Subject: On-line rope tester for our hoists

We build hoists for ports and mines. Our customers check their wire ropes by hand, with the hoist stopped. We want to offer a permanently mounted rope tester that sits beside the winding drum, follows the rope by itself as it winds, and reports damage while the hoist works. We expect to take about 100 a year. It is a mid-priced option: cost matters, but missed damage matters more.

The ropes are 22 to 42 mm thick and run at up to 15 m/s. As the drum winds, the rope moves 500 mm sideways at up to 0.3 m/s. Its height varies from 480 to 700 mm above our mounting bolts. It may slope by 8 degrees up or down, and run 5 degrees off square.

We need to see a single broken wire at any rope speed, with its place along the rope to at least 3,000 counts per metre. Our cabinet supplies 24 V DC, takes RS-485 and can stop the hoist. The cable ends in a five-pole M12 plug.

The frame offers two mounting points 900 mm apart along the drum, each with two M10 bolts. Their height is only good to 10 mm either way. There is room for 1.4 m along the drum and 650 mm along the rope. Two people carry the tester up, so please stay below 30 kg.

It must go onto a rope that is already rigged. Fitters will push and pull at it, so allow for 150 N at either end of the sensing part. It lives outdoors, in rain, dust and rope grease.

## Design

**What the moving rope asks for**

The sensor must stay close to a rope that wanders 500 mm sideways and 220 mm in height. At 15 m/s any roller on the rope turns at thousands of rpm. A fitter's 150 N at the end of a head that reaches 264 mm from its middle gives 150 × 0.264 = 40 N·m, which sizes the stem's joints and stops. Pulling along the rope at full lift, he tips the base pin with 150 × 0.56 = 84 N·m.

**How to stay with the rope**

| Choice | Options | Decision |
|---|---|---|
| Sideways | Fixed wide sensor; motor-driven carriage; carriage towed by the rope | Towed. A 500 mm mouth puts the sensors far from the rope. A motor needs control, and drags the head if it fails. |
| Height | Telescopic column; single arm; diamond of four links | Diamond. A column takes the 40 N·m in sliding guides that grease and dust can jam. A 314 mm arm holds about 100 N far to one side: some 30 N·m of tipping. |
| Support | Push the head up from below; hang it on the rope | Hang it. A linkage in tension pulls itself straight; one in compression falls sideways. |
| Magnet | Saturate the rope; weak field | Weak field, 0.5 to 0.9 T in the rope by estimate. Saturation needs more magnet, more mass and more pull on the rope. |

So a head rides on the rope on two rollers. A sprung diamond hangs below it and tows a four-wheel trolley along a rail.

**Rail and trolley**

The 1,100 mm rail is a 41 × 35 × 3.2 mm tube with two flat bars, one above the other, welded along its front. Double-flanged wheels grip the bars' outer edges, so the trolley can be pulled up as well as down. Everything that moves weighs about 14 kg, or 137 N. At mid-span the tube alone sags 137 × 900³ / (48 × 210,000 × 78,600) = 0.13 mm. Rubber stops leave 552 mm of travel.

**A diamond that folds flat and stays taut**

The links are 314 mm between pins and rise from 14.4 to 44.4 degrees. The lift is 2 × 314 × (sin 44.4° − sin 14.4°) = 283 mm. Each eye lies 20 mm off its rod's axis, which keeps the rods apart when folded.

Two tension springs pull the lower links down. Their rate is 81,500 × 1.8⁴ / (8 × 13.2³ × 95) = 0.49 N/mm. With 10 N wound in, each pulls 14 N folded and 50 N at full lift. I estimate 85 to 110 N on the rope, to be measured.

The diamond alone would let the head roll about the top pin. Two short links meet on a pin that slides up the back of the top block, as in a pair of compasses, and hold the block on the diamond's diagonal.

**Letting the rope aim the head**

The stem pitches 10.3 degrees one way and 19.7 the other, and the head swivels 10 degrees each way. Both joints are free up to their stops. At 40 N·m the stem's weakest section, its 14 mm journal, sees 40,000 / 267 = 150 MPa.

**Getting round a rigged rope**

Magnetiser and sensor are two drums, each split along the rope, with a hinged lower half and swing bolts. The liner's bore is 62 mm. Wear rings of 58 mm at the ends take any rubbing.

At each end of the head, two side rollers close from a 52 mm gap to 22 mm, and the bottom roller swings aside as a gate. The carrying rollers sit on arms that are set to the rope's size. At 15 m/s the 48 mm carrying rollers turn at 6,000 rpm and the 32 mm bottom rollers at 9,000 rpm, and sealed 608 bearings are listed for about 19,000.

**Seeing a wire and placing it**

Twelve block magnets between soft steel pole rings magnetise the rope. Eight fluxgates round it read the stray field. They are coupled from DC, so the signal doesn't fade on a slow rope. A magnetic encoder of 512 pulses a turn on one carrying roller gives 512 / (π × 0.048) = 3,395 counts per metre.

**Materials and processes at 100 a year**

No family repays a mould or a die, so shapes suit stock sections, flat cutting and few set-ups.

| Pieces | Material | Process and what it asks |
|---|---|---|
| Rail, supports | S235 | Sawn tube, bar and channel; painted |
| Trolley plate | S235 | Laser-cut; axle holes drilled and reamed in one set-up |
| Wheels, guard rollers | Acetal | Turned; bearing seats open to the ends |
| Carrying rollers | Brass | Turned |
| Pivot pins, stem | 42CrMo4 | Turned from bar |
| Link ends, top block, swivel housing, cross bars | 6061-T6 | Milled; eyes reamed in line |
| Levelling links and guide | Phosphor bronze | Laser-cut, reamed |
| Drum carriers | PA12 | Powder-printed; pockets need no draft |
| Pole rings | S235 | Laser-cut, nickel-plated |
| Small brackets, hangers, tray | 6061-T6 | Sawn angle, drilled |

The springs are coiled to order. Bearings, polymer bushes, magnets, encoder, drum switch, glands, energy chain and fasteners are bought.

**One cable to the head**

The M12 connector sits on the chain tray behind the rail. A 5 mm trunk cable runs through the energy chain to the trolley, then up the right-hand links in clips, with slack at each pin, to a junction box behind the head plate. The encoder's lead hangs in a free loop, because its arm moves when the rope size changes.

**Assembly, and the pins that must go in first**

Weld and paint the rail, then run the trolley on before the second front support closes the end. Pin the diamond from the bottom up, hook on the springs, and lower the finished head onto the stem.

Before the rope comes out, two service pins lock the lower links at half lift, one pin to each link. About 8.5 kg then bears on them: 83 N × 0.314 m × cos 29.4° = 23 N·m, plus 4 N·m from a spring. A fitter's 150 N acts on each link at 0.27 m when it pulls down and at 0.21 m when it pulls sideways, so aslant it adds 150 × √(0.27² + 0.21²) = 51 N·m. That makes 78 N·m. A single pin through both eyes, 13.5 mm from the pivot, would take 5.8 kN and need larger eyes. So each link has its own pin 24.7 mm out, just past the other link's eye, where the load is 78 / 0.0247 = 3,160 N. The pin spans the block's two cheeks, whose middles are 43 mm apart. At worst that bends it with 3,160 × 43 / 4 = 34,000 N·mm, or 34,000 / 92 = 370 MPa at 9.8 mm thick, and quenched and tempered 42CrMo4 bears twice that. Both pins screw in from the front, and are parked lower down in the same block.

**Check against the brief**

| Target | Verdict |
|---|---|
| 500 mm sideways, at 0.3 m/s | Travel met: 552 mm; following at speed to be tested |
| Rope 480 to 700 mm above the bolts | Met: 459 to 742 mm upright; a 15 degree lean costs about 30 mm at the top |
| Slope 8, off square 5 degrees | Met: at least 10.3, and 10 |
| Rope 22 to 42 mm | Met: the carrying rollers drop 15 mm for the 10 needed, and the side gap is 52 to 22 mm; rollers are set by hand |
| 15 m/s | Met on bearing speed; running test to follow |
| Single broken wire at any speed | To be tested |
| 3,000 counts per metre | Met: 3,395 |
| 24 V, RS-485, M12 | Met: 0.1 A at 24 V, one RS-485 pair, five poles. The buyer has yet to confirm that the cabinet will stop the hoist on a severe flaw, an open sensor drum or a silent bus |
| Mounts 900 mm apart, 10 mm either way | Met: slots give 15 mm either way. Each mount has one slot in front and one behind, in line and 49 mm apart; I must ask the buyer whether the two bolts lie so |
| 1.4 m along the drum | Met on the rope: 1.20 m folded. Off it, the service pins hold the head upright at half lift; with eyes of 19 mm radius that takes 552 + 2 × (314 × cos 29.4° + 19) = 1,137 mm. Lifted higher by hand, and leant, swivelled and pitched fully over at both ends of the rail, it would take about 1.42 m, and more with a gate open, so fitters must not lift it past the pins' height |
| 650 mm along the rope | Met in use: the head is 528 mm long, and under 600 mm when pitched. Missed in fitting with both gates straight out: 2 × (230 + 108) = 676 mm. The gates must get shorter, or the buyer must grant the room |
| Below 30 kg | 24 kg estimated; to be weighed |
| Fits a rigged rope | Open: the pinned head's axis is 611 mm above the bolts and one open gate, on the side where the rope comes in, reaches 58 mm lower, so a 42 mm rope must lie below 611 − 58 − 21 = 532 mm. Can the hoist be stopped there? If not, the pins need a higher position |
| 150 N at the head's end | Stem and service pins hold: 150 and 370 MPa, against about 740. Links, base pin and trolley must be worked out for the 84 N·m; whole path to be tested |
| Rain, dust, grease | To be tested |
| Mid price | Not costed; parts and assembly must be priced at 100 a year |

Trade-offs I accept, except where I name a change:
- The diamond has no damper. A free fall from full lift would bend the lower links, hence the rule about the service pins. A forgotten pin could also cost fingers, so a damper from the trolley to each lower link must slow the fall, sideways too. That need is missed: the dampers' force and stroke have to be worked out, and their drag on the rope has to be tested.
- Wear spread evenly over a long length leaves no stray field, so it isn't seen. A worn rope can drop its load, so the magnetiser must also measure the rope's whole flux. That need is missed: where to pick up the flux, and how small a loss of steel shows in a weak field, have to be worked out. Until tests show that the weak field suffices, customers go on gauging the rope by hand.
- Nothing breaks away if a loose strand snags the head. The head's mount must let go under a pull along the rope, above the fitters' 150 N but before the links bend. That need is missed: the force at which it lets go, and how the freed head is caught, have to be worked out. A torn cable silences the RS-485 bus, and the cabinet must then stop the hoist.
- In the lowest part of the lift, a lower link can rest on the buffer and tow the trolley directly.
- The spring hooks are the fatigue weak point. At full lift and full lean the longer spring pulls 83 N, with an estimated margin of 1.2. The wound-in tension is checked on the first lot. A broken spring can lash a fitter, so screwed-in ends must replace the hooks. That need is missed: such ends take up coils and length, so the spring's coils, its rate and the ends' margin have to be worked out.

The model below has none of these four changes yet. I hold back its release for all of them, and for the open points in the table.

design.py (build123d, millimetres) builds the pieces and their assembly, and ends with product, the parts list, where each made piece names the folder of its shop programs. Its other words: bodies: what moves as one, the first standing still; joins: how the copies of a body hold; joints: a tree, each at 0 in the pose drawn; stops: copies that meet at the end of a range; loops: pins that close a linkage; couples: gears, screws, belts and cables; springs: their two ends; cables: drawn only; order: each copy with the way it comes from, and how far; show: about six seconds of the product at work; stands: false if it is held, hung or bolted down; mounted: what a wall, door or bench holds; yearly: how many are made in a year; spec: the ratings, loads, sizes and flows of such a product; drives: what moves each axis; tools: tool points with their payload. Part 1 of 3:

FILE: design.py
"""On-line wire rope tester: a trolley on a rail, a sprung diamond linkage, and a head that rides on the rope.

The rope runs along x through a magnetiser drum and a sensor drum. The head hangs on it by two brass rollers
and tows the trolley along the rail (y). Two short links keep it square on the diamond at every height."""

from math import acos, asin, atan2, cos, degrees, dist, radians, sin, sqrt, tan

from build123d import *


# ---- Standard sizes
PITCH = {3: 0.5, 4: 0.7, 5: 0.8, 6: 1, 8: 1.25, 10: 1.5, 12: 1.75}  # ISO 261
CLEAR = {3: 3.4, 4: 4.5, 5: 5.5, 6: 6.6, 8: 9, 10: 11}  # ISO 273
KEY = {3: 2.5, 4: 3, 5: 4, 6: 5, 8: 6}
CAP_HEAD = {3: 5.5, 4: 7, 5: 8.5, 6: 10, 8: 13}  # ISO 4762
BUTTON_HEAD = {3: (5.7, 1.65, 2), 4: (7.6, 2.2, 2.5), 5: (9.5, 2.75, 3), 6: (10.5, 3.3, 4)}  # ISO 7380
HEX_HEAD = {5: 3.5, 8: 5.3}  # ISO 4017
SUNK_KEY = {3: 2, 4: 2.5, 5: 3, 6: 4}  # ISO 10642
SUNK_HEAD = 2.24  # ISO 10642, times the thread
NUT = {5: (8, 4.7), 6: (10, 5.2), 8: (13, 6.8), 10: (16, 8.4), 12: (18, 10.8)}  # ISO 4032
WASHER = {6: (6.4, 12, 1.6), 8: (8.4, 16, 1.6), 10: (10.5, 20, 2), 12: (13, 24, 2.5)}  # ISO 7089
WIDE_WASHER = (18, 6.4, 1.6)  # ISO 7093 M6: outside, bore, thickness
SHOULDER_SCREW = (11, 2.7, 7, 4, 7)  # DIN 923 M5: head and its height, shoulder and its length, length of the thread
CLIP = {5: (11, 0.7), 8: (16, 1)}  # DIN 6799, by groove
WHEEL_BEARING = (12, 28, 8, 17.1)  # 6001-2RS: bore, outside, width, inner ring
ROLLER_BEARING = (8, 22, 7, 12.5)  # 608-2RS
lead_in = 0.5
pin_play, slip = 0.04, 0.1
seat_tight, plastic_tight = 0.01, 0.1  # bearing seats: N7 in metal, and in acetal
dowel_tight = 0.02  # reamed so much under the size of an ISO 2338 m6 pin

# ---- Rail
rail_z = 96
rail_length, rail_mid = 1100, -100
track_t, track_h, track_r = 7.938, 25.4, 0.8
tube_a, tube_h, tube_wall, tube_r = 41.275, 34.925, 3.175, 4  # its height leaves 4 mm for the welds under the wheels' flanges
tube_back = -track_t / 2 - tube_a
support_span = 900
support_w, support_leg, support_wall, support_h = 101.6, 31.75, 4.76, 100
rail_bolt_pitch, rail_bolt_drop = 30, 6.5
rail_sleeve_d, rail_sleeve_bore, rail_sleeve_hole = 12.7, 8.5, 13  # they keep the bolts from crushing the tube
site_slot_y, site_slot_z, site_adjust = 30, 32, 15  # slots for the site's M10 bolts
bump_d, bump_l, bump_stud, bump_x, bump_z = 20, 25, 10, 12, 84  # rubber stops for the trolley's plate

# ---- Trolley
wheel_w, tread_d, flange_d, groove_w = 19, 55, 62.5, 8.2
flange_flare = 3  # degrees: a tilted trolley bears on the flanges' roots, where they hardly slide
wheel_y, wheel_bore = 81, 24
wheel_up = track_h + tread_d / 2
wheel_down = wheel_up + 0.3
wheel_spacer_d, wheel_spacer_l = 17, 2
wheel_set_hole = 13  # the lower axles shift in their holes to set the wheels' play
wheel_seat = wheel_spacer_l / 2 + WHEEL_BEARING[2]
axle_head_d, axle_head_t, axle_flats, axle_neck_d, axle_neck, axle_l, axle_thread = 19, 5, 16, 15.5, 2.5, 60, 28
axle_collar_d, axle_collar_t = 30, 6
plate_t, plate_half, plate_top, plate_bottom, plate_lobe = 7.94, 98, 69, 64, 17
plate_back = wheel_seat + wheel_spacer_l
plate_front = plate_back + plate_t
ear_y, ear_r = 125, 15
ear_z = plate_top - ear_r

# ---- Diamond
diamond_x, base_z = 6, rail_z + 118
link_l, link_angle, link_offset = 314, 14.4, 20
elbow_y = link_l * cos(radians(link_angle))
elbow_z = base_z + link_l * sin(radians(link_angle))
top_z = 2 * elbow_z - base_z
pin_d, pin_head_d, pin_head_t, pin_tail, pin_float = 10, 14, 2, 2, 0.15
bush_d, bush_l, bush_flange_d, bush_flange_t = 12, 7, 18, 1
bush_over, bush_play = 0.06, 0.04  # the maker's sizes for an H7 seat and an h9 pin
eye_r, knuckle_w, fork_gap, tongue_w = 19, 32, 18, 15.8
shank_h, shank_start, shank_end, throat = 24, 20, 42, 25
heel_start, heel_end, heel_r, throat_r = 30, 3, 12, 6
shank_out = link_offset + shank_h / 2
heel_level = shank_out * cos(radians(link_angle)) - heel_start * sin(radians(link_angle))
cross_screw_at = 30
rod_d, sleeve_d, sleeve_l, sleeve_taper = 19, 24, 34, 5
spigot_d, spigot_l, shim_d, shim_t = 18, 21, 25, 2
rod_half = link_l / 2 - shank_end - shim_t
pivot_w, pivot_play = knuckle_w + 2 * bush_flange_t, 0.2
block_w, block_half, block_top, block_r, block_gap = 52, 35, 18, 18, pivot_w + pivot_play
block_seat = base_z - rail_z - plate_top
block_lap, block_step = 30, 1.5
block_screws = [(y, -block_seat - z) for y in (-24, 24) for z in (8, 22)]
buffer_t, buffer_squeeze = 8, 0.8
block_floor = heel_level + buffer_t - buffer_squeeze
spool_l, spool_neck_d, spool_disc_d, spool_disc_t, spool_bore = 24, 9, 30, 3, 6.2
spring_x, spring_d, spring_wire, spring_coils, spring_free = 31, 15, 1.8, 95, 195
spring_tension = 10  # newtons, wound into the closed coils
lift, overrun = 30, 7  # how far each link rises, and how far a fall can drive it into the buffer
stop_r, stop_angle, stop_pin_d, stop_pin_l, stop_slot = 13.5, -51, 5, 30, 5.6  # a pin in each elbow ends the lift
service_angle = link_angle + lift / 2  # here a service pin locks each lower link to the block, for fitting the head
service_m, service_d, service_hole, service_l, service_thread, service_relief = 12, 9.8, 10, 50, 9, 2
service_neck_d, service_neck, service_head_d, service_head_t, service_parked = 14, 5, 20, 8, [(-15, -40), (15, -40)]
service_at = 14.5  # along the link, on its rod's axis: the pin just clears the other link's eye
service_y = service_at * cos(radians(service_angle)) + link_offset * sin(radians(service_angle))
service_z = service_at * sin(radians(service_angle)) - link_offset * cos(radians(service_angle))

# ---- Top block and stem
top_w, top_half, top_drop, top_r, top_web, top_deck = 48, 21, 15, 8, 28, 40
level_l, level_t, level_eye_r, level_gap = 46, 3.42, 8.5, 0.2  # the levelling links behind the block
slider_d, slider_flats, slider_play, sleeve_nose_d = 15, 11, 0.3, 8
level_guide_z, level_guide_h, level_slot_z = 9, 46, 18.5
level_screws = [(y, z) for y in (-13.5, 13.5) for z in (14.5, 25)]
level_near, level_far = (top_w / 2 + k * (level_t + level_gap) for k in (1, 2))
label_y, label_w, label_t, label_down, label_up, label_screws = -14, 13, 1.21, 10, 32, (-5, 24)
pitch_rise, stem_lean = 63, 10.3
pitch_swing = 30  # from the stop that the idle head leans on
foot_d, foot_w, foot_drop, foot_flat, foot_top, foot_sole = 24, 16, 11, 15, 24, 8
clevis_r, clevis_half, clevis_gap = 12, 17, foot_w + 2 * bush_flange_t + pivot_play
clevis_flange, clevis_pilot_d, clevis_pilot_l = 6, 16, 2
clevis_screws = [(x, y) for x in (-18, 18) for y in (-15, 15)]
foot_reach = foot_drop * cos(radians(stem_lean)) + foot_sole * sin(radians(stem_lean))
clevis_floor = pitch_rise - foot_reach
stem_d, stem_cone, stem_top, stem_thread = 16, 6, 102, 16
journal_d, swivel_bush_d, swivel_flange_d = 14, 16, 22
collar_z, collar_l, collar_gap, swivel_reach = 25.5, 12, 0.3, 10

# ---- Head: measured from the rope's axis, midway between the drums' guides
rope_ahead, rope_rise = 40, 58  # the stem stands outside the bore of the drums
head_face, head_t = 52, 6.35
head_back = head_face + head_t
head_edge = [(0, 25), (88, 25), (100, 30), (185, 30), (205, 50), (264, 50), (264, 69), (112, 83), (0, 83)]
housing_z, housing_l, housing_half, housing_wing = 39, 44, 20, 3
housing_screws = [(x, housing_z + housing_l / 2 + z) for x in (-15, 15) for z in (-14, 14)]

# Carrying rollers, on arms that are set to the rope's size
carry_x, carry_y, carry_z, carry_d, carry_l = 72, 10, 50, 48, 60
carry_face = head_face - carry_y
arm_l, arm_angle, arm_swing, arm_t, arm_boss_r, arm_end_r = 45, 30, 27, 4.76, 8, 18
arm_dx, arm_dz = arm_l * cos(radians(arm_angle)), arm_l * sin(radians(arm_angle))
roller_bore, bearing_sink, seat_float = 17, 1, 0.1  # the seats are deeper by the float, so that a warm roller doesn't jam its bearings
ring_d, ring_l, axle_bar = 12, 3, 11.112
arm_near = -(carry_l / 2 - bearing_sink + ring_l)
arm_far = carry_face - arm_t
long_l = arm_far - carry_l / 2 + bearing_sink
post_d, post_journal_d, post_float = 12.7, 10, 0.15
hub_d, hub_t = 26, 2
end_short, carry_stud, stud_from = 0.3, 26, arm_far - 3
encoder_ring = (28, 38, 2)
reader_at, reader_l, reader_w, reader_t, reader_screw_at, reader_screw_pitch = 19, 16, 15, 4.5, 23, 8

# Drums
drum_x = (-157, 147)
bore_d, liner_wall, drum_d = 62, 2, 100
liner_r, drum_r = bore_d / 2 + liner_wall, drum_d / 2
band_w, band_d, band_t, split_gap = 42, 94, 1.52, 0.3
carrier_r = band_d / 2 - band_t - 0.1
cheek_t, cheek_play, cheek_flat, cheek_shoulder = 15.875, 0.4, 49, 26
cheek_x = (band_w + cheek_t) / 2
drum_half = band_w / 2 + cheek_t
wear_t, wear_bore, wear_d, wear_lead = 5, 58, 98, 2
tie_r, tie_angles, insert_l = 39.5, (45, 135), 5
cheek_pin_d, cheek_pin_l, cheek_pin_angles = 3, 10, (60, 120)  # dowels keep the hinge lugs in line
band_screw_x, band_screw_angles, pilot_d, pilot_l = 17, (30, 150), 2.3, 10
hinge_y, hinge_d, lug_r, lug_t, lug_root, lug_blend = 58.5, 6, 5.5, 7.8, 8, 2.5
tail_reach, tail_r, lid_swing, hinge_play = 14, 2.5, 60, 0.1
lock_y, lock_z, lock_seat, lock_nose, lock_notch, lock_r = -44, 13, 20, -51, -34.5, 3.5
swing_l, swing_eye_d, swing_eye_t, swing_pin_d, swing_pin_l = 45, 12, 6, 5, 14  # DIN 444 M5
eye_slot, shank_slot = (6.3, 6.3), (5.5, 2.6)  # width, and floor behind the bolt's axis
switch_y, switch_d, switch_l, switch_screw_z = 41, 4, 25, 12
slot_play = 0.3
pole_t, pole_in, pole_out, trough_floor, ledge = 3.04, liner_r + slot_play, 45, 3, 5
magnet_size, magnet_angles = (20, 12, 10), range(15, 180, 30)
pole_x, trough_x = magnet_size[0] / 2 + 0.1, 6.5
board_t, sensor_x, sensor_in, sensor_out, fluxgate_r = 1.6, -2.4, 33.4, 44, 37
fluxgate_angles = [(k + 0.5) * 45 for k in range(4)]
grommet_x, grommet_angle, grommet_hole = 2, 20, 7
hanger_reach, hanger_h, hanger_t = 63.5, 25.4, 4.76
hanger_screw_y, hanger_bolt_x, hanger_bolt_z = (-3, 18), 17, 16

# End guides: the side rollers close from 52 to 22 mm, and the bottom roller rises to 15 mm under the rope's axis
guide_x = 230
side_y, side_adjust, side_d, side_l = 48, 15, 44, 50
side_face = side_l / 2 - bearing_sink
seat_ring_d, seat_ring_l, seat_ring_nose = 22, 4, 1.5
side_neck, side_head_d, side_head_t, side_flats, side_stud = 2, 15, 6, 13, 16
side_end, side_foot = side_face + seat_ring_l, side_face + side_neck + side_head_t
bar_w, bar_t, bar_front, bar_rear, bar_boss, bar_top = 22, 10, 60, 68, 19, 50
guide_t, guide_foot, guide_foot_t, guide_nose, guide_blend, guide_bolt_x = 15.875, 34, 10, 24, 5, 25
guide_adjust, guide_tab = 11, 10  # upright slots in the guide's foot
bar_bolt_y, bar_bolt_seat, bar_bolt_recess, dowel_y, dowel_d, dowel_l = -10, 9, 14, 12, 6, 20
jack_l = 40  # threaded to the head, and long enough for the rear roller's whole slot
under_d, under_l, under_z = 32, 40, -42
under_end = under_l / 2 - bearing_sink + ring_l
cradle_reach, cradle_drop, cradle_t, cradle_w = 38.1, 19.05, 3.175, 20
cradle_ys = [side_y - under_end - shift for shift in (0, side_adjust)]
latch_seat_d, latch_seat, gate_shim_d, gate_shim_t = 9.5, 0.8, 13, 0.5

box_x, box_z, box_l, box_h, box_d, box_r, box_floor = -7, 49, 108, 44, 35, 4, 3
box_wall, box_inner_r = 6, 8
box_boss_d, box_boss_h = 7, 4.5
box_bosses = [(-22, 0), (22, 0)]
lid_screws = [(x * (box_l / 2 - box_r), z * (box_h / 2 - box_r)) for x in (-1, 1) for z in (-1, 1)]
box_screws = [lid_screws[0], *[(30, z * (box_h - box_wall) / 2) for z in (-1, 1)]]  # where a key passes the carrying rollers
gland_xs, gland_y, gland_l, gland_bore = range(-40, 41, 20), 22, 22, 6.5
gasket_t, gasket_ledge, gasket_room, lid_t = 2, 3, 1.4, 1.9  # the lid seats on the rim, and squeezes the foam by 30%
junction_l, junction_h, junction_z, junction_r, socket_z = 92, 28, 1, 6, 9
gasket_play = 0.3
trunk_d, sensor_lead_d, lead_d, bundle_d = 5, 5, 3, 11
clip_shift, clip_reach, clip_w, clip_t, clip_arm = 42, 14.5, 8, 1.5, 5.5
bundle_clip_at, trunk_clip_z = (94, 36), 41
trunk_bow = (-100, 70, -34)  # from the base pin: the trunk's slack for the lower link's whole swing
lead_bow = (36, 65, -10)  # under the head plate: the read head's lead hangs in one loop to its gland, for the carrying arm's whole swing

chain_x, chain_z, chain_r, chain_h, chain_anchor, chain_bend = -60, 52, 30, 10, -51, 165
chain_end_l, chain_end_w, chain_end_wall, chain_screw_pitch = 22, 12, 2, 10
tray_y, tray_l, tray_w, tray_h, tray_t, tray_screw_pitch = 62, 400, 25.4, 53.975, 4.76, 160
tray_z = chain_z - chain_h / 2 - tray_t
driver_y, driver_l, driver_w, driver_h, driver_screw_z, driver_screw_pitch = -15, 40, 50.8, 63.5, 57, 22
driver_z, driver_end_y = chain_z + 2 * chain_r + chain_h / 2, driver_y - (driver_l - chain_end_l) / 2
bracket_y, bracket_z, bracket_leg, bracket_t, bracket_l, bracket_screw_at, bracket_screw_pitch = -130, 63, 28.575, 3.175, 30, 18, 20
plug_at, plug_l, plug_hole = 17, 24, 12.2

X, Y, Z = Vector(1, 0, 0), Vector(0, 1, 0), Vector(0, 0, 1)
UP = (Align.CENTER, Align.CENTER, Align.MIN)
DOWN = (Align.CENTER, Align.CENTER, Align.MAX)


# ---- Features
def toward(way, *point):
    """A place whose z points that way."""
    return Plane(origin=point or (0, 0, 0), z_dir=way).location


def facing(way, points):
    """Places on a face that looks that way."""
    return Locations(*[toward(way, *p) for p in points])


def polar(r, angle):
    return r * cos(radians(angle)), r * sin(radians(angle))


def tangent(point, r, side):
    """Where a line from the point touches the circle about the origin."""
    return polar(r, degrees(atan2(point[1], point[0])) + side * (90 - degrees(asin(r / dist(point, (0, 0))))))


def half_section(*corners):
    """The sketch of a round piece, from (diameter, z) corners."""
    with BuildSketch(Plane.XZ) as section:
        with BuildLine():
            Polyline(*[(d / 2, z) for d, z in corners], close=True)
        make_face()
    return section.sketch


def steps(start, *lengths, bore=0):
    """The sketch of a stepped shaft, from (diameter, z of its end) steps."""
    starts = [start, *(z for _, z in lengths)]
    return half_section((bore, start), *[c for (d, z), z0 in zip(lengths, starts) for c in ((d, z0), (d, z))], (bore, starts[-1]))


def rims(builder, d, *heights):
    """The circular edges of that diameter, at those heights if any are named."""
    circles = builder.edges().filter_by(GeomType.CIRCLE).filter_by(lambda e: abs(2 * e.radius - d) < 0.005)
    return circles.filter_by(lambda e: not heights or any(abs(e.arc_center.Z - z) < 0.005 for z in heights))


def corners(sketch, *points):
    return sketch.vertices().filter_by(lambda v: any(dist((v.X, v.Y), p) < 0.01 for p in points))


def blind(d, depth):
    Cylinder(d / 2, depth, align=DOWN, mode=Mode.SUBTRACT)


def core(size):
    return round(size - PITCH[size] + 0.001, 1)


def tapped(size, depth):
    """A blind thread, drilled two pitches deeper."""
    blind(size, depth)
    blind(core(size), depth + 2 * PITCH[size])


def sunk(d, mouth):
    """A 90 degree countersink."""
    Cone(d / 2, mouth / 2, (mouth - d) / 2, align=DOWN, mode=Mode.SUBTRACT)


def hex_socket(key, top, depth):
    with BuildSketch(Plane.XY.offset(top)) as hexagon:
        RegularPolygon(key / 2, 6, major_radius=False)
    extrude(hexagon.sketch, amount=-depth, mode=Mode.SUBTRACT)


def flats(across, d, top, height):
    with Locations(*[(side * across, 0, top) for side in (-1, 1)]):
        Box(across, d, height, align=DOWN, mode=Mode.SUBTRACT)


def half_ring(inner, outer, above, x=0):
    """The sketch of a ring about the rope's axis, cut off at that height."""
    with BuildSketch(Plane.YZ.offset(x)) as ring:
        Circle(outer)
        Circle(inner, mode=Mode.SUBTRACT)
        with Locations((0, above)):
            Rectangle(3 * outer, 2 * outer, align=(Align.CENTER, Align.MAX), mode=Mode.SUBTRACT)
    return ring.sketch


def lever(big, small, length):
    """The sketch of two round ends, joined by their tangents."""
    flank = degrees(acos((big - small) / length))
    (x0, y0), (x1, y1) = polar(big, flank), polar(small, flank)
    with BuildSketch() as outline:
        Polygon((x0, -y0), (length + x1, -y1), (length + x1, y1), (x0, y0), align=None)
        Circle(big)
        with Locations((length, 0)):
            Circle(small)
    return outline.sketch


def angle_section(first, second, wall, plane=Plane.XY):
    with BuildSketch(plane) as section:
        Rectangle(first, wall, align=Align.MIN)
        Rectangle(wall, second, align=Align.MIN)
    return section.sketch


def radial(angle, r, x=0):
    """A place on a drum, looking outward; the angle is counted from the hinge side."""
    return Plane(origin=(x, *polar(r, angle)), x_dir=X, z_dir=(0, *polar(1, angle))).location


# ---- Rail
support_ys = [rail_mid + side * support_span / 2 for side in (-1, 1)]
rail_bolt_ys = [side * support_span / 2 + k * rail_bolt_pitch for side in (-1, 1) for k in (-1, 0, 1)]
tray_screw_ys = [k * tray_screw_pitch for k in (-1, 0, 1)]


def make_rail_tube():
    with BuildPart() as tube:
        with BuildSketch(Plane.XZ):
            RectangleRounded(tube_a, tube_h, tube_r)
            RectangleRounded(tube_a - 2 * tube_wall, tube_h - 2 * tube_wall, tube_r - tube_wall, mode=Mode.SUBTRACT)
        extrude(amount=rail_length / 2, both=True)
        with facing(-X, [(-tube_a / 2, y, -rail_bolt_drop) for y in rail_bolt_ys]):
            Hole(CLEAR[8] / 2)
            blind(rail_sleeve_hole, tube_wall)
        with facing(-X, [(-tube_a / 2, tray_y - rail_mid + y, -rail_bolt_drop) for y in tray_screw_ys]):
            blind(5, tube_wall)
    return tube.part


def make_rail_sleeve():
    return make_spacer(rail_sleeve_d, rail_sleeve_bore, tube_a - tube_wall)


def make_upper_track():
    with BuildPart() as track:
        with BuildSketch(Plane.XZ):
            RectangleRounded(track_t, track_h, track_r)
        extrude(amount=rail_length / 2, both=True)
    return track.part


def make_lower_track():
    with BuildPart() as track:
        add(make_upper_track())
        with facing(X, [(0, y, track_h / 2 - rail_bolt_drop) for y in rail_bolt_ys]):
            Hole(CLEAR[8] / 2)
    return track.part


def make_support(hand):
    with BuildPart() as support:
        with BuildSketch():
            Rectangle(support_w, support_leg, align=(Align.CENTER, Align.MIN))
            with Locations((0, support_wall)):
                Rectangle(support_w - 2 * support_wall, support_leg, align=(Align.CENTER, Align.MIN), mode=Mode.SUBTRACT)
        extrude(amount=support_h)
        with facing(Y, [(k * rail_bolt_pitch, 0, rail_z - rail_bolt_drop) for k in (-1, 0, 1)]):
            Hole(CLEAR[8] / 2)
        with BuildSketch(Plane.XZ), Locations((hand * site_slot_y, site_slot_z)):
            SlotCenterToCenter(2 * site_adjust, CLEAR[10], rotation=90)
        extrude(amount=-support_wall, mode=Mode.SUBTRACT)
    return support.part


def make_front_support():
    """Both legs are tapped for a bump stop, so that it serves either end of the rail."""
    with BuildPart() as support:
        add(make_support(-1))
        with facing(X, [(0, bump_x, bump_z)]):
            Hole(6 / 2)
    return support.part


def make_rear_support():
    return make_support(1)


# ---- Trolley
wheel_spots = [(y, z) for z in (wheel_up, -wheel_down) for y in (-wheel_y, wheel_y)]


def make_trolley_plate():
    with BuildPart() as plate:
        with BuildSketch(Plane.YZ) as outline:
            with Locations((0, -wheel_down)):
                Rectangle(2 * plate_half, wheel_down + ear_z, align=(Align.CENTER, Align.MIN))
            with Locations((0, -plate_bottom)):
                Rectangle(2 * wheel_y, plate_bottom, align=(Align.CENTER, Align.MIN))
            with Locations(*wheel_spots[2:]):
                Circle(plate_lobe)
            with Locations((0, ear_z)):
                SlotCenterToCenter(2 * ear_y, 2 * ear_r)
            armpits = corners(outline, (-plate_half, ear_z - ear_r), (plate_half, ear_z - ear_r))
            fillet(armpits + outline.vertices().filter_by(lambda v: abs(v.Y + plate_bottom) < 0.01), 10)
        extrude(amount=plate_t)
        for d, spots in ((WHEEL_BEARING[0], wheel_spots[:2]), (wheel_set_hole, wheel_spots[2:])):
            with facing(X, [(plate_t, *p) for p in spots]):
                Hole(d / 2)
                sunk(d, d + 2 * lead_in)
        with facing(X, [(0, y, ear_z) for y in (-ear_y, ear_y)]):
            Hole(6 / 2)
        with facing(X, [(0, y, base_z - rail_z + z) for y, z in block_screws]):
            Hole(CLEAR[5] / 2)
    return plate.part


def make_pivot_block():
    lap_x = plate_front - diamond_x
    with BuildPart() as block:
        with BuildSketch(Plane.YZ) as outline:
            with Locations((0, block_top)):
                Rectangle(2 * block_half, block_top + block_seat + block_lap, align=(Align.CENTER, Align.MAX))
            fillet(outline.vertices().group_by(Axis.Y)[-1], block_r)
        extrude(amount=block_w / 2, both=True)
        with Locations((0, 0, -block_floor)):
            Box(block_gap, 2 * block_half, block_w, align=UP, mode=Mode.SUBTRACT)
        with Locations((lap_x - block_w / 2, 0, -block_seat), (block_w - block_step, 0, -block_seat)):
            Box(block_w, 2 * block_half, block_lap, align=DOWN, mode=Mode.SUBTRACT)
        with facing(X, [(block_w / 2, 0, 0)]):
            Hole(bush_d / 2)
            sunk(bush_d, bush_d + lead_in)
        with facing(-X, [(lap_x, *p) for p in block_screws]):
            tapped(5, 7.4)
        with facing(-X, [(-block_w / 2, driver_y + side * driver_screw_pitch / 2, driver_z + driver_screw_z - base_z) for side in (-1, 1)]):
            tapped(4, 8.5)
        with facing(X, [(block_w / 2, side * service_y, service_z) for side in (-1, 1)]):
            blind(service_m, block_w / 2)
            Hole(service_hole / 2)
        with facing(X, [(block_w / 2, *p) for p in service_parked]):
            blind(service_m, service_thread + 2)
            Hole(core(service_m) / 2)
    return block.part


def make_service_pin():
    """Moved to the holes on either side of the base pin, two of them hold the raised head while that is off the rope."""
    head, nose = -service_neck - service_head_t, service_d - pin_play
    with BuildPart() as pin:
        revolve(steps(head, (service_head_d, -service_neck), (service_neck_d, 0), (nose, service_relief), (service_m, service_thread), (nose, service_l)), Axis.Z)
        chamfer(rims(pin, nose, service_l) + rims(pin, service_m, service_thread) + rims(pin, service_head_d, head), lead_in)
    return pin.part


def make_buffer():
    with BuildPart() as buffer:
        with BuildSketch():
            RectangleRounded(knuckle_w, 2 * block_half - 1, 2)
        extrude(amount=buffer_t)
    return buffer.part


def make_wheel():
    seat = WHEEL_BEARING[1] - plastic_tight
    root, mouth = groove_w / 2, groove_w / 2 + (flange_d - tread_d) / 2 * tan(radians(flange_flare))
    with BuildPart() as wheel:
        revolve(steps(-wheel_w / 2, (flange_d, wheel_w / 2), bore=wheel_bore), Axis.Z)
        revolve(half_section((flange_d, -mouth), (flange_d, mouth), (tread_d, root), (tread_d, -root)), Axis.Z, mode=Mode.SUBTRACT)
        with Locations(toward(Z, 0, 0, wheel_w / 2), toward(-Z, 0, 0, -wheel_w / 2)):
            blind(seat, (wheel_w - wheel_spacer_l) / 2)
            sunk(seat, seat + 2 * lead_in)
        chamfer(rims(wheel, flange_d, -wheel_w / 2, wheel_w / 2), 1)
    return wheel.part


def make_wheel_axle():
    d = WHEEL_BEARING[0]
    with BuildPart() as axle:
        revolve(steps(-axle_neck - axle_head_t, (axle_head_d, -axle_neck), (axle_neck_d, 0), (d - 0.02, axle_l - axle_thread), (d, axle_l)), Axis.Z)
        chamfer(rims(axle, d, axle_l), 1.2)
        chamfer(rims(axle, axle_head_d, -axle_neck - axle_head_t), lead_in)
        flats(axle_flats, axle_head_d, -axle_neck, axle_head_t)
    return axle.part


def make_spacer(d, bore, length):
    with BuildPart() as spacer:
        Cylinder(d / 2, length, align=UP)
        Hole(bore / 2)
    return spacer.part


def make_wheel_spacer():
    return make_spacer(wheel_spacer_d, WHEEL_BEARING[0] + slip, wheel_spacer_l)


def make_axle_collar():
    with BuildPart() as collar:
        add(make_spacer(axle_collar_d, WHEEL_BEARING[0] + slip, axle_collar_t))
        chamfer(rims(collar, axle_collar_d, axle_collar_t), 1)
    return collar.part


def make_spool():
    with BuildPart() as spool:
        revolve(steps(0, (spool_neck_d, spool_l - spool_disc_t), (spool_disc_d, spool_l), bore=spool_bore), Axis.Z)
        chamfer(rims(spool, spool_disc_d, spool_l), 1)
    return spool.part


# ---- Diamond
def knuckle_outline(way):
    """The eye lies beside the rod's axis, so that the diamond folds flat; the heel then lies level on the buffer."""
    heel = (heel_end, shank_out - (heel_start - heel_end) * tan(radians(link_angle)))
    inner = (throat, shank_out - shank_h)
    points = [(0, 0), tangent(inner, eye_r, -1), inner, (shank_end, inner[1]), (shank_end, shank_out), (heel_start, shank_out), heel, tangent(heel, eye_r, 1)]
    points = [(way * s, -t) for s, t in points]
    with BuildSketch(Plane.YZ) as outline:
        with BuildLine():
            Polyline(*points, close=True)
        make_face()
        Circle(eye_r)
        fillet(corners(outline, points[2]), throat_r)
        fillet(corners(outline, points[6]), heel_r)
    return outline.sketch


def knuckle_holes(way, eye_d, eye_w):
    with facing(X, [(0, 0, 0)]):
        Hole(eye_d / 2)
    with Locations(toward(X, eye_w / 2, 0, 0), toward(-X, -eye_w / 2, 0, 0)):
        sunk(eye_d, eye_d + lead_in)
    with facing(Y * way, [(0, way * shank_end, -link_offset)]):
        blind(spigot_d, spigot_l - shim_t + 0.5)
        sunk(spigot_d, spigot_d + 2 * lead_in)
    with facing(X, [(0, way * service_at, -link_offset)]):
        Hole(service_hole / 2)
    with facing(-X, [(-knuckle_w / 2, way * cross_screw_at, -link_offset)]):
        Hole(CLEAR[6] / 2)
        sunk(CLEAR[6], SUNK_HEAD * 6)


fork_cheek_x = -(knuckle_w + fork_gap) / 4


def make_fork():
    """A set screw locks the pin in its rear cheek. The small hole takes the stop pin at an elbow."""
    with BuildPart() as fork:
        extrude(knuckle_outline(1), amount=knuckle_w / 2, both=True)
        Box(fork_gap, 2 * shank_start, 3 * shank_out, mode=Mode.SUBTRACT)
        knuckle_holes(1, pin_d, knuckle_w)
        with facing(Z, [(fork_cheek_x, 0, eye_r)]):
            blind(4, eye_r)
        with facing(-X, [(-knuckle_w / 2, *polar(stop_r, stop_angle))]):
            Hole((stop_pin_d - dowel_tight) / 2)
            sunk(stop_pin_d - dowel_tight, stop_pin_d + lead_in)
    return fork.part


def make_tongue():
    """At an elbow the fork's stop pin runs in the curved slot, and meets its end at full lift."""
    folded = stop_angle + 180 - 2 * link_angle
    raised = folded - 2 * lift + degrees((stop_slot - stop_pin_d) / 2 / stop_r)
    with BuildPart() as tongue:
        extrude(knuckle_outline(-1), amount=knuckle_w / 2, both=True)
        with Locations(*[(side * (tongue_w + knuckle_w) / 2, 0, 0) for side in (-1, 1)]):
            Box(knuckle_w, 2 * shank_start, 3 * shank_out, mode=Mode.SUBTRACT)
        knuckle_holes(-1, bush_d, tongue_w)
        with BuildSketch(Plane.YZ):
            SlotArc(Edge.make_circle(stop_r, start_angle=raised, end_angle=folded + 2 * overrun), stop_slot)
        extrude(amount=tongue_w, both=True, mode=Mode.SUBTRACT)
    return tongue.part


def make_link_rod():
    spigot, end = spigot_d - 0.02, rod_half + spigot_l
    half = [(rod_d, rod_half - sleeve_l - sleeve_taper), (sleeve_d, rod_half - sleeve_l), (sleeve_d, rod_half), (spigot, rod_half), (spigot, end), (0, end)]
    with BuildPart() as rod:
        revolve(half_section(*[(d, -z) for d, z in half[::-1]], *half), Axis.Z)
        chamfer(rims(rod, spigot, -end, end) + rims(rod, sleeve_d, -rod_half, rod_half), lead_in)
        with facing(X, [(0, 0, side * (link_l / 2 - cross_screw_at)) for side in (-1, 1)]):
            Hole(6 / 2)
    return rod.part


def make_pin(d, grip, groove, head_d, head_t=pin_head_t, play=pin_play):
    """A headed pin, grooved for a DIN 6799 clip."""
    shank, clip_end = d - play, grip + CLIP[groove][1] + slip
    with BuildPart() as pin:
        revolve(steps(-head_t, (head_d, 0), (shank, grip), (groove, clip_end), (shank, clip_end + pin_tail)), Axis.Z)
        chamfer(rims(pin, shank, clip_end + pin_tail) + rims(pin, head_d, -head_t), lead_in)
    return pin.part


def make_elbow_pin():
    return make_pin(pin_d, knuckle_w + slip, 8, pin_head_d)


def make_base_pin():
    return make_pin(pin_d, block_w + 2 * pin_float, 8, pin_head_d)


def make_top_pin():
    return make_pin(pin_d, top_w + 2 * pin_float, 8, pin_head_d)


def make_pitch_pin():
    return make_pin(pin_d, 2 * clevis_half + slip, 8, pin_head_d)


def make_hinge_pin():
    return make_pin(hinge_d, 2 * drum_half + slip, 5, 9, play=hinge_play)


def make_rating_plate():
    with BuildPart() as label:
        with BuildSketch(Plane.YZ):
            with Locations((0, (label_up - label_down) / 2)):
                RectangleRounded(label_w, label_up + label_down, 3)
            with Locations(*[(0, z) for z in label_screws]):
                Circle(CLEAR[3] / 2, mode=Mode.SUBTRACT)
        extrude(amount=label_t)
    return label.part


clevis_lug_y = (clevis_half + clevis_gap / 2) / 2


def make_top_block():
    with BuildPart() as block:
        with BuildSketch(Plane.YZ) as outline:
            with Locations((0, top_deck)):
                Rectangle(2 * top_half, top_deck + top_drop, align=(Align.CENTER, Align.MAX))
            fillet(outline.vertices().group_by(Axis.Y)[0], top_r)
        extrude(amount=top_w / 2, both=True)
        with Locations((0, 0, top_web)):
            Box(block_gap, 2 * top_half, top_w, align=DOWN, mode=Mode.SUBTRACT)
        with facing(X, [(top_w / 2, 0, 0)]):
            Hole(bush_d / 2)
            sunk(bush_d, bush_d + lead_in)
        with Locations((0, 0, top_deck)):
            blind(clevis_pilot_d, clevis_pilot_l + 1)
            sunk(clevis_pilot_d, clevis_pilot_d + 2 * lead_in)
        with Locations(*[(*p, top_deck) for p in clevis_screws]):
            tapped(4, 9.2)
        with facing(X, [(top_w / 2, label_y, z) for z in label_screws]):
            blind(3, top_w / 2)
        with facing(-X, [(-top_w / 2, *p) for p in level_screws]):
            blind(4, top_w / 2)
    return block.part


def make_clevis():
    """Its origin is the top pin."""
    with BuildPart() as clevis:
        with BuildSketch(Plane.XZ), Locations((0, pitch_rise)):
            Circle(clevis_r)
            Rectangle(2 * clevis_r, pitch_rise - top_deck, align=(Align.CENTER, Align.MAX))
        extrude(amount=clevis_half, both=True)
        with Locations((0, 0, clevis_floor)):
            Box(top_w, clevis_gap, top_w, align=UP, mode=Mode.SUBTRACT)
        with Locations((0, 0, top_deck)):
            Box(top_w, 2 * top_half, clevis_flange, align=UP)
            Cylinder((clevis_pilot_d - pin_play) / 2, clevis_pilot_l, align=DOWN)
        with Locations(*clevis_screws):
            Hole(CLEAR[4] / 2)
        with facing(-Y, [(0, -clevis_half, pitch_rise)]):
            Hole(pin_d / 2)
            sunk(pin_d, pin_d + lead_in)
        with facing(-X, [(-clevis_r, clevis_lug_y, pitch_rise)]):
            blind(4, clevis_r)
    return clevis.part


# Levelling, as in a pair of compasses: a short link from each upper link meets the other on a pin, which slides up and down the top block.
def make_level_link():
    with BuildPart() as link:
        with BuildSketch():
            with Locations((level_l / 2, 0)):
                SlotCenterToCenter(level_l, 2 * level_eye_r)
            with Locations((0, 0), (level_l, 0)):
                Circle(pin_d / 2, mode=Mode.SUBTRACT)
        extrude(amount=level_t)
    return link.part


def make_level_guide():
    top = level_guide_z + level_guide_h
    with BuildPart() as guide:
        with BuildSketch(Plane.YZ):
            with Locations((0, level_guide_z)):
                RectangleRounded(2 * top_half, level_guide_h, 3, align=(Align.CENTER, Align.MIN))
            with Locations((0, top)):
                SlotCenterToCenter(2 * (top - level_slot_z), slider_flats + slider_play, rotation=90, mode=Mode.SUBTRACT)
        extrude(amount=-level_t)
        with facing(-X, [(-level_t, *p) for p in level_screws]):
            Hole(CLEAR[4] / 2)
            sunk(CLEAR[4], SUNK_HEAD * 4)
    return guide.part


level_grip = 2 * level_t + level_gap + slip


def make_level_pin():
    """The flats of its head slide in the guide."""
    with BuildPart() as pin:
        add(make_pin(pin_d, level_grip, 8, slider_d, level_t))
        flats(slider_flats, slider_d, 0, level_t)
    return pin.part


def sleeve_end(level):
    return level - knuckle_w / 2 + level_t + level_gap / 2


def make_level_sleeve(level):
    """Its cone seats in a knuckle's countersink, and its screw takes the place of the cross screw."""
    body, journal, end = SUNK_HEAD * 6, pin_d - pin_play, sleeve_end(level)
    nose, shoulder = (sleeve_nose_d - body) / 2, end - level_t - level_gap
    with BuildPart() as sleeve:
        revolve(half_section((spool_bore, nose), (sleeve_nose_d, nose), (body, 0), (body, shoulder), (journal, shoulder), (journal, end), (spool_bore, end)), Axis.Z)
        chamfer(rims(sleeve, journal, end), 0.3)
    return sleeve.part


def make_near_sleeve():
    return make_level_sleeve(level_near)


def make_far_sleeve():
    return make_level_sleeve(level_far)


journal_end = rope_rise + housing_z + housing_l + bush_flange_t + pivot_play
collar_pin_z = rope_rise + collar_z + collar_l / 2


def sole_bevel(side, lean):
    """What is cut off the foot, so that it lies flat on the clevis' floor when the stem leans so far to that side."""
    corner = (foot_reach - foot_drop * cos(radians(lean))) / sin(radians(lean))
    rise = (foot_d - corner) * tan(radians(lean))
    return [(side * corner, -foot_drop), (side * foot_d, -foot_drop), (side * foot_d, rise - foot_drop)]


def make_stem():
    """The nut is drawn up against the journal's end, so that the head swivels freely."""
    shoulder, top = rope_rise + housing_z - bush_flange_t, rope_rise + stem_top
    shank, journal = stem_d - 0.02, journal_d - pin_play
    with BuildPart() as stem:
        revolve(half_section((0, -foot_drop), (foot_d, -foot_drop), (foot_d, foot_top), (shank, foot_top + stem_cone), (shank, shoulder),
                             (journal, shoulder), (journal, journal_end), (10, journal_end), (10, top), (0, top)), Axis.Z)
        chamfer(rims(stem, 10, top), 1)
        with BuildSketch(Plane.XZ):
            for side, lean in ((-1, stem_lean), (1, pitch_swing - stem_lean)):
                Polygon(*sole_bevel(side, lean)[::side], align=None)
        extrude(amount=foot_d, both=True, mode=Mode.SUBTRACT)
        with Locations(*[(0, side * foot_w, foot_flat) for side in (-1, 1)]):
            Box(foot_d, foot_w, foot_flat + foot_drop, align=DOWN, mode=Mode.SUBTRACT)
        with Locations(toward(Y, 0, foot_w / 2, 0), toward(-Y, 0, -foot_w / 2, 0)):
            blind(bush_d, foot_w / 2)
            sunk(bush_d, bush_d + lead_in)
        with facing(Y, [(0, 0, collar_pin_z)]):
            Hole((dowel_d - dowel_tight) / 2)
    return stem.part


def make_stop_collar():
    """Pinned to the stem; one of its two wings lies flat on the head plate at each end of the swivel."""
    back = head_face - rope_ahead
    wing = [(x, (back - x * sin(radians(swivel_reach))) / cos(radians(swivel_reach))) for x in (housing_half, 0)]
    with BuildPart() as collar:
        with BuildSketch() as outline:
            Circle(back)
            Polygon((housing_half, -housing_wing), *wing, (-housing_half, wing[0][1]), (-housing_half, -housing_wing), align=None)
            with Locations((0, back - collar_gap)):
                Rectangle(2 * housing_half, back, align=(Align.CENTER, Align.MIN), mode=Mode.SUBTRACT)
            fillet(outline.vertices().filter_by(lambda v: v.Y < 0 and abs(v.X) < back), 6)
        extrude(amount=collar_l)
        Hole(stem_d / 2)
        with facing(-Z, [(0, 0, 0)]):
            sunk(stem_d, stem_d + lead_in)
        with facing(Y, [(0, 0, collar_l / 2)]):
            Hole(dowel_d / 2)
    return collar.part


# ---- Head
post_spots = [(side * carry_x - arm_dx, carry_z + arm_dz) for side in (-1, 1)]
hanger_bolts = [(x + side * hanger_bolt_x, cheek_flat + hanger_bolt_z) for x in drum_x for side in (-1, 1)]
guide_bolts = [(end * guide_x + side * guide_bolt_x, bar_top + guide_t / 2) for end in (-1, 1) for side in (-1, 1)]


def make_head_plate():
    with BuildPart() as plate:
        with BuildSketch(Plane.XZ) as outline:
            with BuildLine():
                Polyline(*head_edge[1:-1], *[(-x, z) for x, z in head_edge[-2:0:-1]], close=True)
            make_face()
            fillet(outline.vertices().filter_by(lambda v: abs(v.X) > guide_x), 3)
            fillet(outline.vertices().filter_by(lambda v: abs(v.X) < guide_x), 12)
            with Locations(*post_spots):
                SlotArc(Edge.make_circle(arm_l, start_angle=-arm_angle - arm_swing, end_angle=-arm_angle), 8.4, mode=Mode.SUBTRACT)
        extrude(amount=-head_t)
        for size, spots in ((5, housing_screws), (6, post_spots)):
            with facing(Y, [(x, head_t, z) for x, z in spots]):
                Hole(CLEAR[size] / 2)
                sunk(CLEAR[size], SUNK_HEAD * size)
        with facing(Y, [(x, 0, z) for x, z in hanger_bolts + guide_bolts]):
            Hole(CLEAR[6] / 2)
        with facing(-Y, [(box_x - x, 0, box_z + z) for x, z in box_screws]):
            Hole(CLEAR[3] / 2)
            sunk(CLEAR[3], SUNK_HEAD * 3)
        with facing(Y, [(bundle_clip_at[0], 0, bundle_clip_at[1])]):
            Hole(4 / 2)
    return plate.part


def make_swivel_housing():
    back = head_face - rope_ahead
    with BuildPart() as housing:
        with BuildSketch() as outline:
            Circle(back)
            with Locations((0, back)):
                Rectangle(2 * housing_half, back + housing_wing, align=(Align.CENTER, Align.MAX))
            fillet(outline.vertices().filter_by(lambda v: v.Y < 0 and abs(v.X) < back), 6)
        extrude(amount=housing_l)
        with Locations(toward(Z, 0, 0, housing_l), toward(-Z)):
            blind(swivel_bush_d, housing_l / 2)
            sunk(swivel_bush_d, swivel_bush_d + lead_in)
        with facing(Y, [(x, back, z - housing_z) for x, z in housing_screws]):
            Hole(5 / 2)
    return housing.part


def make_roller(d, length, tight):
    """Bored from both ends for two 608 bearings."""
    seat, width = ROLLER_BEARING[1] - tight, ROLLER_BEARING[2]
    with BuildPart() as roller:
        Cylinder(d / 2, length)
        Hole(roller_bore / 2)
        chamfer(rims(roller, d), 1)
        with Locations(toward(Z, 0, 0, length / 2), toward(-Z, 0, 0, -length / 2)):
            blind(seat, width + bearing_sink + seat_float)
            sunk(seat, seat + 2 * lead_in)
    return roller.part


def make_carrying_roller():
    return make_roller(carry_d, carry_l, seat_tight)


def make_side_roller():
    return make_roller(side_d, side_l, plastic_tight)


def make_bottom_roller():
    return make_roller(under_d, under_l, plastic_tight)


def bearing_shoulder(length):
    return length / 2 - bearing_sink - ROLLER_BEARING[2]


def make_roller_axle(length, low, high, stud=0):
    """The middle is the shoulder for both inner rings. An end is tapped M5, or runs on as an M8 stud."""
    shoulder, journal = bearing_shoulder(length), ROLLER_BEARING[0] - 0.02
    with BuildPart() as axle:
        revolve(steps(-low, (journal, -shoulder), (axle_bar, shoulder), (journal, high), *[(8, high + stud)] * bool(stud)), Axis.Z)
        chamfer(rims(axle, journal, -low), 0.4)
        chamfer(rims(axle, 8, high + stud) if stud else rims(axle, journal, high), 0.8 if stud else 0.4)
        with Locations(toward(-Z, 0, 0, -low), *[toward(Z, 0, 0, high)] * (not stud)):
            tapped(5, 11)
    return axle.part


def make_carrying_axle():
    return make_roller_axle(carry_l, arm_t - arm_near - end_short, stud_from, carry_stud)


def make_side_axle():
    """Its head keeps the roller's parts together, has flats to hold it while the nut is turned, and is tapped for the gate."""
    journal, top = ROLLER_BEARING[0] - 0.02, bar_top - lead_in
    with BuildPart() as axle:
        revolve(steps(-side_foot, (side_head_d, -side_face - side_neck), (ring_d, -side_face), (journal, top - side_stud), (8, top)), Axis.Z)
        chamfer(rims(axle, 8, top), 0.8)
        flats(side_flats, side_head_d, -side_face - side_neck, side_head_t)
        with facing(-Z, [(0, 0, -side_foot)]):
            tapped(5, 9)
    return axle.part


def make_bottom_axle():
    return make_roller_axle(under_l, under_end - end_short, under_end - end_short)


def make_spacer_ring():
    return make_spacer(ring_d, ROLLER_BEARING[0] + slip, ring_l)


def make_long_spacer():
    return make_spacer(ring_d, ROLLER_BEARING[0] + slip, long_l)


def make_bearing_spacer():
    return make_spacer(ring_d, ROLLER_BEARING[0] + slip, 2 * bearing_shoulder(side_l))


def make_seat_ring():
    """Spreads the side nut's force over the whole width of the slotted bar."""
    with BuildPart() as ring:
        revolve(steps(0, (ring_d, seat_ring_nose), (seat_ring_d, seat_ring_l), bore=ROLLER_BEARING[0] + slip), Axis.Z)
    return ring.part


def make_hub_cap():
    with BuildPart() as cap:
        Cylinder(hub_d / 2, hub_t, align=UP)
        Hole(CLEAR[5] / 2)
        chamfer(rims(cap, hub_d, hub_t), 0.8)
    return cap.part


def make_arm():
    """The roller's axle is at the origin, the post toward -x."""
    with BuildPart() as arm:
        with BuildSketch(Plane.XZ):
            add(lever(arm_end_r, arm_boss_r, arm_l), rotation=180)
        extrude(amount=-arm_t)
        with facing(Y, [(-arm_l, arm_t, 0)]):
            Hole(post_journal_d / 2)
            sunk(post_journal_d, post_journal_d + lead_in)
    return arm.part


def make_near_arm():
    with BuildPart() as arm:
        add(make_arm())
        with facing(Y, [(0, arm_t, 0)]):
            Hole(ROLLER_BEARING[0] / 2)
            sunk(ROLLER_BEARING[0], ROLLER_BEARING[0] + lead_in)
    return arm.part


def make_far_arm():
    """Its thread only keeps the roller's parts together; the clamp nut's force goes through the spacer."""
    with BuildPart() as arm:
        add(make_arm())
        with facing(Y, [(0, 0, 0)]):
            Hole(8 / 2)
        with facing(Y, [(-reader_screw_at, 0, side * reader_screw_pitch / 2) for side in (-1, 1)]):
            Hole(3 / 2)  # the read head's screws
    return arm.part


post_l, post_neck = carry_face - arm_near + arm_t + post_float, arm_t + 2 * post_float


def make_arm_post():
    journal = post_journal_d - pin_play
    with BuildPart() as post:
        revolve(steps(0, (journal, post_neck), (post_d, post_l - post_neck), (journal, post_l)), Axis.Z)
        chamfer(rims(post, journal, 0, post_l), 0.4)
        with Locations(toward(Z, 0, 0, post_l), toward(-Z)):
            tapped(6, 12.5)
    return post.part


def make_drum_hanger():
    """Its corner is at the origin; one leg lies on the drum's cheeks, the other on the head plate."""
    with BuildPart() as hanger:
        extrude(angle_section(hanger_reach, hanger_h, hanger_t, Plane.YZ), amount=drum_half, both=True)
        with Locations(*[(side * cheek_x, head_face - y, 0) for side in (-1, 1) for y in hanger_screw_y]):
            Hole(CLEAR[5] / 2)
        with facing(Y, [(side * hanger_bolt_x, 0, hanger_bolt_z) for side in (-1, 1)]):
            Hole(CLEAR[6] / 2)
    return hanger.part


tie_spots = [polar(tie_r, a) for a in tie_angles]
cheek_pin_spots = [polar(tie_r, a) for a in cheek_pin_angles]


def cheek_outline():
    """Half a ring, with the hinge lug behind and the lug of the swing bolt in front."""
    root = (sqrt(drum_r**2 - lug_root**2), lug_root)
    back, up = tangent((root[0] - hinge_y, lug_root), lug_r, -1)
    with BuildSketch() as outline:
        Circle(drum_r)
        Polygon((0, 0), (hinge_y, 0), (hinge_y + back, up), root, align=None)
        Rectangle(-lock_nose, lock_seat, align=(Align.MAX, Align.MIN))
        Circle(liner_r + cheek_play, mode=Mode.SUBTRACT)
        Rectangle(2 * drum_d, drum_d, align=(Align.CENTER, Align.MAX), mode=Mode.SUBTRACT)
        with Locations((hinge_y, 0)):
            Circle(lug_r)
        fillet(corners(outline, (hinge_y - lug_r, 0), root), lug_blend)
    return outline.sketch


def cheek_features(slot_w, slot_floor):
    """The hinge lug is halved: the lower cheek is turned over, so that the two lap."""
    with BuildSketch(Plane.YZ.offset(cheek_t / 2 - lug_t)) as lap:
        with Locations((hinge_y, 0)):
            Rectangle(6 * lug_r, 2 * (tail_reach + lug_r))
        Circle(drum_r, mode=Mode.SUBTRACT)
    extrude(lap.sketch, amount=-cheek_t, mode=Mode.SUBTRACT)
    with facing(X, [(0, *p) for p in tie_spots]):
        Hole(CLEAR[3] / 2)
    with facing(X, [(0, *p) for p in cheek_pin_spots]):
        Hole((cheek_pin_d - dowel_tight) / 2)
    with facing(-X, [(cheek_t / 2 - lug_t, hinge_y, 0)]):
        Hole(hinge_d / 2)
        sunk(hinge_d, hinge_d + lead_in)
    with Locations((0, lock_y + slot_floor, 0)):
        Box(slot_w, drum_r, drum_r, align=(Align.CENTER, Align.MAX, Align.MIN), mode=Mode.SUBTRACT)


def make_upper_cheek():
    shoulder = (cheek_shoulder, cheek_flat)
    with BuildPart() as cheek:
        with BuildSketch(Plane.YZ) as outline:
            add(cheek_outline())
            Polygon((0, cheek_flat - 5), tangent(shoulder, drum_r, -1), shoulder, (0, cheek_flat), align=None)
            with Locations((0, cheek_flat)):
                Rectangle(drum_d, drum_r, align=(Align.CENTER, Align.MIN), mode=Mode.SUBTRACT)
            fillet(corners(outline, (lock_nose, lock_seat), (-sqrt(drum_r**2 - lock_seat**2), lock_seat)), lug_blend)
        extrude(amount=cheek_t / 2, both=True)
        cheek_features(*eye_slot)
        with facing(-X, [(-cheek_t / 2, lock_y, lock_z)]):
            Hole((swing_pin_d - dowel_tight) / 2)
            sunk(swing_pin_d - dowel_tight, swing_pin_d + lead_in)
        with Locations(*[(0, y, cheek_flat) for y in hanger_screw_y]):
            tapped(5, 8.6)
    return cheek.part

def make_lower_cheek():
    """The tail of its lug meets the upper cheek when the drum is open."""
    tail_open = degrees(acos(((drum_r + tail_r) ** 2 - hinge_y**2 - tail_reach**2) / (2 * hinge_y * tail_reach)))
    with BuildPart() as cheek:
        with BuildSketch(Plane.YZ) as outline:
            add(cheek_outline())
            with Locations((hinge_y, 0)):
                add(lever(lug_r, tail_r, tail_reach), rotation=lid_swing - tail_open)
            with Locations((lock_notch, lock_seat)):
                Rectangle(drum_r, drum_r, align=(Align.MAX, Align.MIN), mode=Mode.SUBTRACT)
            fillet(corners(outline, (lock_notch, lock_seat)), lock_r)
        extrude(amount=cheek_t / 2, both=True)
        cheek_features(*shank_slot)
    return cheek.part


def make_switch_cheek():
    """A set screw from behind holds the drum switch at its distance from the upper cheek."""
    with BuildPart() as cheek:
        add(make_lower_cheek())
        with Locations((0, switch_y, 0)):
            Hole((switch_d + slip) / 2)
        with facing(Y, [(0, drum_r, switch_screw_z)]):
            blind(3, drum_r - switch_y)
    return cheek.part


def make_wear_ring():
    """Its bore is smaller than the liner's, so that a stray rope rubs only here."""
    with BuildPart() as ring:
        revolve(half_section((wear_bore, 0), (wear_d, 0), (wear_d, wear_t), (wear_bore + 2 * wear_lead, wear_t), (wear_bore, wear_t - wear_lead)), Axis.Z)
        split(bisect_by=Plane.XZ.offset(-split_gap), keep=Keep.BOTTOM)
        with Locations(*[(*p, wear_t) for p in tie_spots]):
            Hole(CLEAR[3] / 2)
            sunk(CLEAR[3], SUNK_HEAD * 3)
    return ring.part


band_screws = [radial(a, band_d / 2, side * band_screw_x) for a in band_screw_angles for side in (-1, 1)]
insert_spots, pin_spots = ([toward(X * side, side * band_w / 2, *p) for side in (-1, 1) for p in spots] for spots in (tie_spots, cheek_pin_spots))


def make_carrier():
    """Half the liner, with the body that lies under the band."""
    with BuildPart() as carrier:
        extrude(half_ring(bore_d / 2, liner_r, split_gap), amount=drum_half - split_gap, both=True)
        extrude(half_ring(liner_r, carrier_r, split_gap), amount=band_w / 2, both=True)
        with Locations(*insert_spots):
            blind(4, insert_l + 1)
        with Locations(*pin_spots):
            blind(cheek_pin_d, cheek_pin_l / 2 + 0.5)
        with Locations(*band_screws):
            blind(pilot_d, pilot_l + band_t)
    return carrier.part


def slot_for(x, thickness):
    extrude(half_ring(liner_r, drum_d / 2, trough_floor, x + thickness / 2), amount=thickness / 2 + slot_play, both=True, mode=Mode.SUBTRACT)


magnet_spots = [radial(a, liner_r) for a in magnet_angles]


def make_magnet_carrier():
    with BuildPart() as carrier:
        add(make_carrier())
        slot_for(pole_x, pole_t)
        slot_for(-pole_x - pole_t, pole_t)
        with Locations(*magnet_spots):
            Box(2 * pole_x, magnet_size[1] + 2 * slot_play, drum_d / 2, align=UP, mode=Mode.SUBTRACT)
    return carrier.part


def make_sensor_carrier():
    with BuildPart() as carrier:
        add(make_carrier())
        slot_for(sensor_x, board_t)
        extrude(half_ring(liner_r, drum_d / 2, ledge), amount=trough_x, both=True, mode=Mode.SUBTRACT)
    return carrier.part


def make_pole_ring():
    with BuildPart() as ring:
        extrude(half_ring(pole_in, pole_out, trough_floor), amount=pole_t)
    return ring.part


def make_sensor_board():
    with BuildPart() as board:
        with BuildSketch():
            Circle(sensor_out)
            Circle(sensor_in, mode=Mode.SUBTRACT)
            with Locations((0, trough_floor)):
                Rectangle(drum_d, drum_d, align=(Align.CENTER, Align.MAX), mode=Mode.SUBTRACT)
        extrude(amount=board_t)
    return board.part


band_sweep = 180 - 2 * degrees(asin(split_gap / carrier_r))


def make_magnet_band():
    """Of austenitic steel, so that it takes no flux from the pole rings: 49 mT on the empty axis, 0.5 to 0.9 T in the rope."""
    with BuildPart() as band:
        with BuildSketch(Plane.XY.rotated((90 - band_sweep / 2, 0, 0))), Locations((0, band_d / 2)):
            Rectangle(band_w - 2 * slot_play, band_t, align=(Align.CENTER, Align.MAX))
        revolve(axis=Axis.X, revolution_arc=band_sweep)
        with Locations(*band_screws):
            blind(CLEAR[3], 2 * band_t)
    return band.part


def make_sensor_band():
    """Of ferritic steel: it shields the fluxgates."""
    with BuildPart() as band:
        add(make_magnet_band())
        with Locations(radial(grommet_angle, band_d / 2, grommet_x)):
            blind(grommet_hole, 2 * band_t)
    return band.part


def make_guide_arm():
    """The slots in its foot set the guide's height, and so the bottom roller's gap to the rope."""
    tab_from = bar_w / 2 + guide_blend
    with BuildPart() as arm:
        with BuildSketch() as outline:
            with Locations((0, head_face)):
                Rectangle(2 * guide_foot, guide_foot_t, align=(Align.CENTER, Align.MAX))
                Rectangle(bar_w, head_face + guide_nose, align=(Align.CENTER, Align.MAX))
            fillet(corners(outline, *[(side * bar_w / 2, y) for side in (-1, 1) for y in (head_face - guide_foot_t, -guide_nose)]), guide_blend)
        extrude(amount=guide_t)
        with Locations((0, bar_bolt_y, 0)):
            Hole(CLEAR[8] / 2)
        with facing(-Z, [(0, dowel_y, 0)]):
            Hole((dowel_d + slip) / 2)
            sunk(dowel_d + slip, dowel_d + 2 * lead_in)
        with Locations(*[(side * (guide_foot + tab_from) / 2, head_face - guide_foot_t / 2) for side in (-1, 1)]):
            Box(guide_foot - tab_from, guide_foot_t, guide_tab, align=DOWN)
        with BuildSketch(Plane.XZ), Locations(*[(side * guide_bolt_x, (guide_t - guide_adjust) / 2) for side in (-1, 1)]):
            SlotCenterToCenter(guide_adjust, CLEAR[6], rotation=90)
        extrude(amount=-head_face, mode=Mode.SUBTRACT)
    return arm.part


def make_cross_bar():
    """The side rollers' axles slide in its slots; a jack screw sets the rear one."""
    height = bar_top - side_end
    with BuildPart() as bar:
        with BuildSketch(), Locations((0, (bar_rear - bar_front) / 2)):
            RectangleRounded(bar_w, bar_front + bar_rear, 4)
        extrude(amount=bar_t)
        Box(bar_w, 2 * bar_boss, height, align=UP)
        with BuildSketch(), Locations(*[(0, side * (side_y - side_adjust / 2)) for side in (-1, 1)]):
            SlotCenterToCenter(side_adjust, 8.4, rotation=90)
        extrude(amount=bar_t, mode=Mode.SUBTRACT)
        with facing(-Z, [(0, bar_bolt_y, 0)]):
            CounterBoreHole(CLEAR[8] / 2, bar_bolt_recess / 2, bar_bolt_seat)
        with Locations((0, dowel_y, height)):
            Hole((dowel_d - dowel_tight) / 2)
            sunk(dowel_d - dowel_tight, dowel_d + lead_in)
        with facing(Y, [(0, bar_rear, bar_t / 2)]):
            blind(5, bar_rear - side_y)
    return bar.part


def make_cradle_blank():
    """Its corner is at the origin; the long leg lies under a side roller."""
    with BuildPart() as cradle:
        extrude(angle_section(cradle_reach, cradle_drop, cradle_t, Plane.YZ), amount=cradle_w / 2, both=True)
        with facing(Y, [(0, 0, -under_z - side_foot)]):
            Hole(CLEAR[5] / 2)
    return cradle.part


def make_cradle():
    """The gate's hinge end: it swings on a shoulder screw, anywhere along its slot."""
    with BuildPart() as cradle:
        add(make_cradle_blank())
        with BuildSketch(), Locations((0, sum(cradle_ys) / 2)):
            SlotCenterToCenter(side_adjust, SHOULDER_SCREW[2] + 0.4, rotation=90)
        extrude(amount=cradle_t, mode=Mode.SUBTRACT)
    return cradle.part


def make_latch_cradle():
    """The gate's free end, with one notch for thick rope and one for thin. The latch screw's head locks it in a recess."""
    span = 2 * side_y
    with BuildPart() as cradle:
        add(make_cradle_blank())
        with BuildSketch(), Locations(*[(0, y - span) for y in cradle_ys]):
            SlotArc(Edge.make_circle(span, start_angle=90, end_angle=90 + degrees(cradle_w / span)), CLEAR[5])
        extrude(amount=cradle_t, mode=Mode.SUBTRACT)
        with Locations(*[(0, y, cradle_t) for y in cradle_ys]):
            blind(latch_seat_d, latch_seat)
    return cradle.part


# ---- Electrics. The box is drawn lying on its floor: y is up on the head, and x runs against the rope.
def box_opening(plane, wider=0):
    with BuildSketch(plane) as opening:
        RectangleRounded(box_l - 2 * (box_wall - wider), box_h - 2 * (box_wall - wider), box_inner_r + wider)
    return opening.sketch


gland_spots = [toward(-Y, x, -box_h / 2, gland_y) for x in gland_xs]


def make_junction_box():
    """All screw holes are blind, so that none passes the seal."""
    with BuildPart() as box:
        with BuildSketch():
            RectangleRounded(box_l, box_h, box_r)
        extrude(amount=box_d)
        extrude(box_opening(Plane.XY.offset(box_floor)), amount=box_d, mode=Mode.SUBTRACT)
        extrude(box_opening(Plane.XY.offset(box_d), gasket_ledge), amount=-gasket_room, mode=Mode.SUBTRACT)
        with Locations(*[(*p, box_floor + box_boss_h) for p in box_bosses]):
            Cylinder(box_boss_d / 2, box_boss_h, align=DOWN)
            tapped(3, 5.2)
        with Locations(*[(*p, box_d) for p in lid_screws], *[toward(-Z, *p, 0) for p in box_screws]):
            tapped(3, 7)
        with Locations(*gland_spots):
            blind(12, box_wall + box_inner_r)  # M12 x 1.5, EN 60423
    return box.part
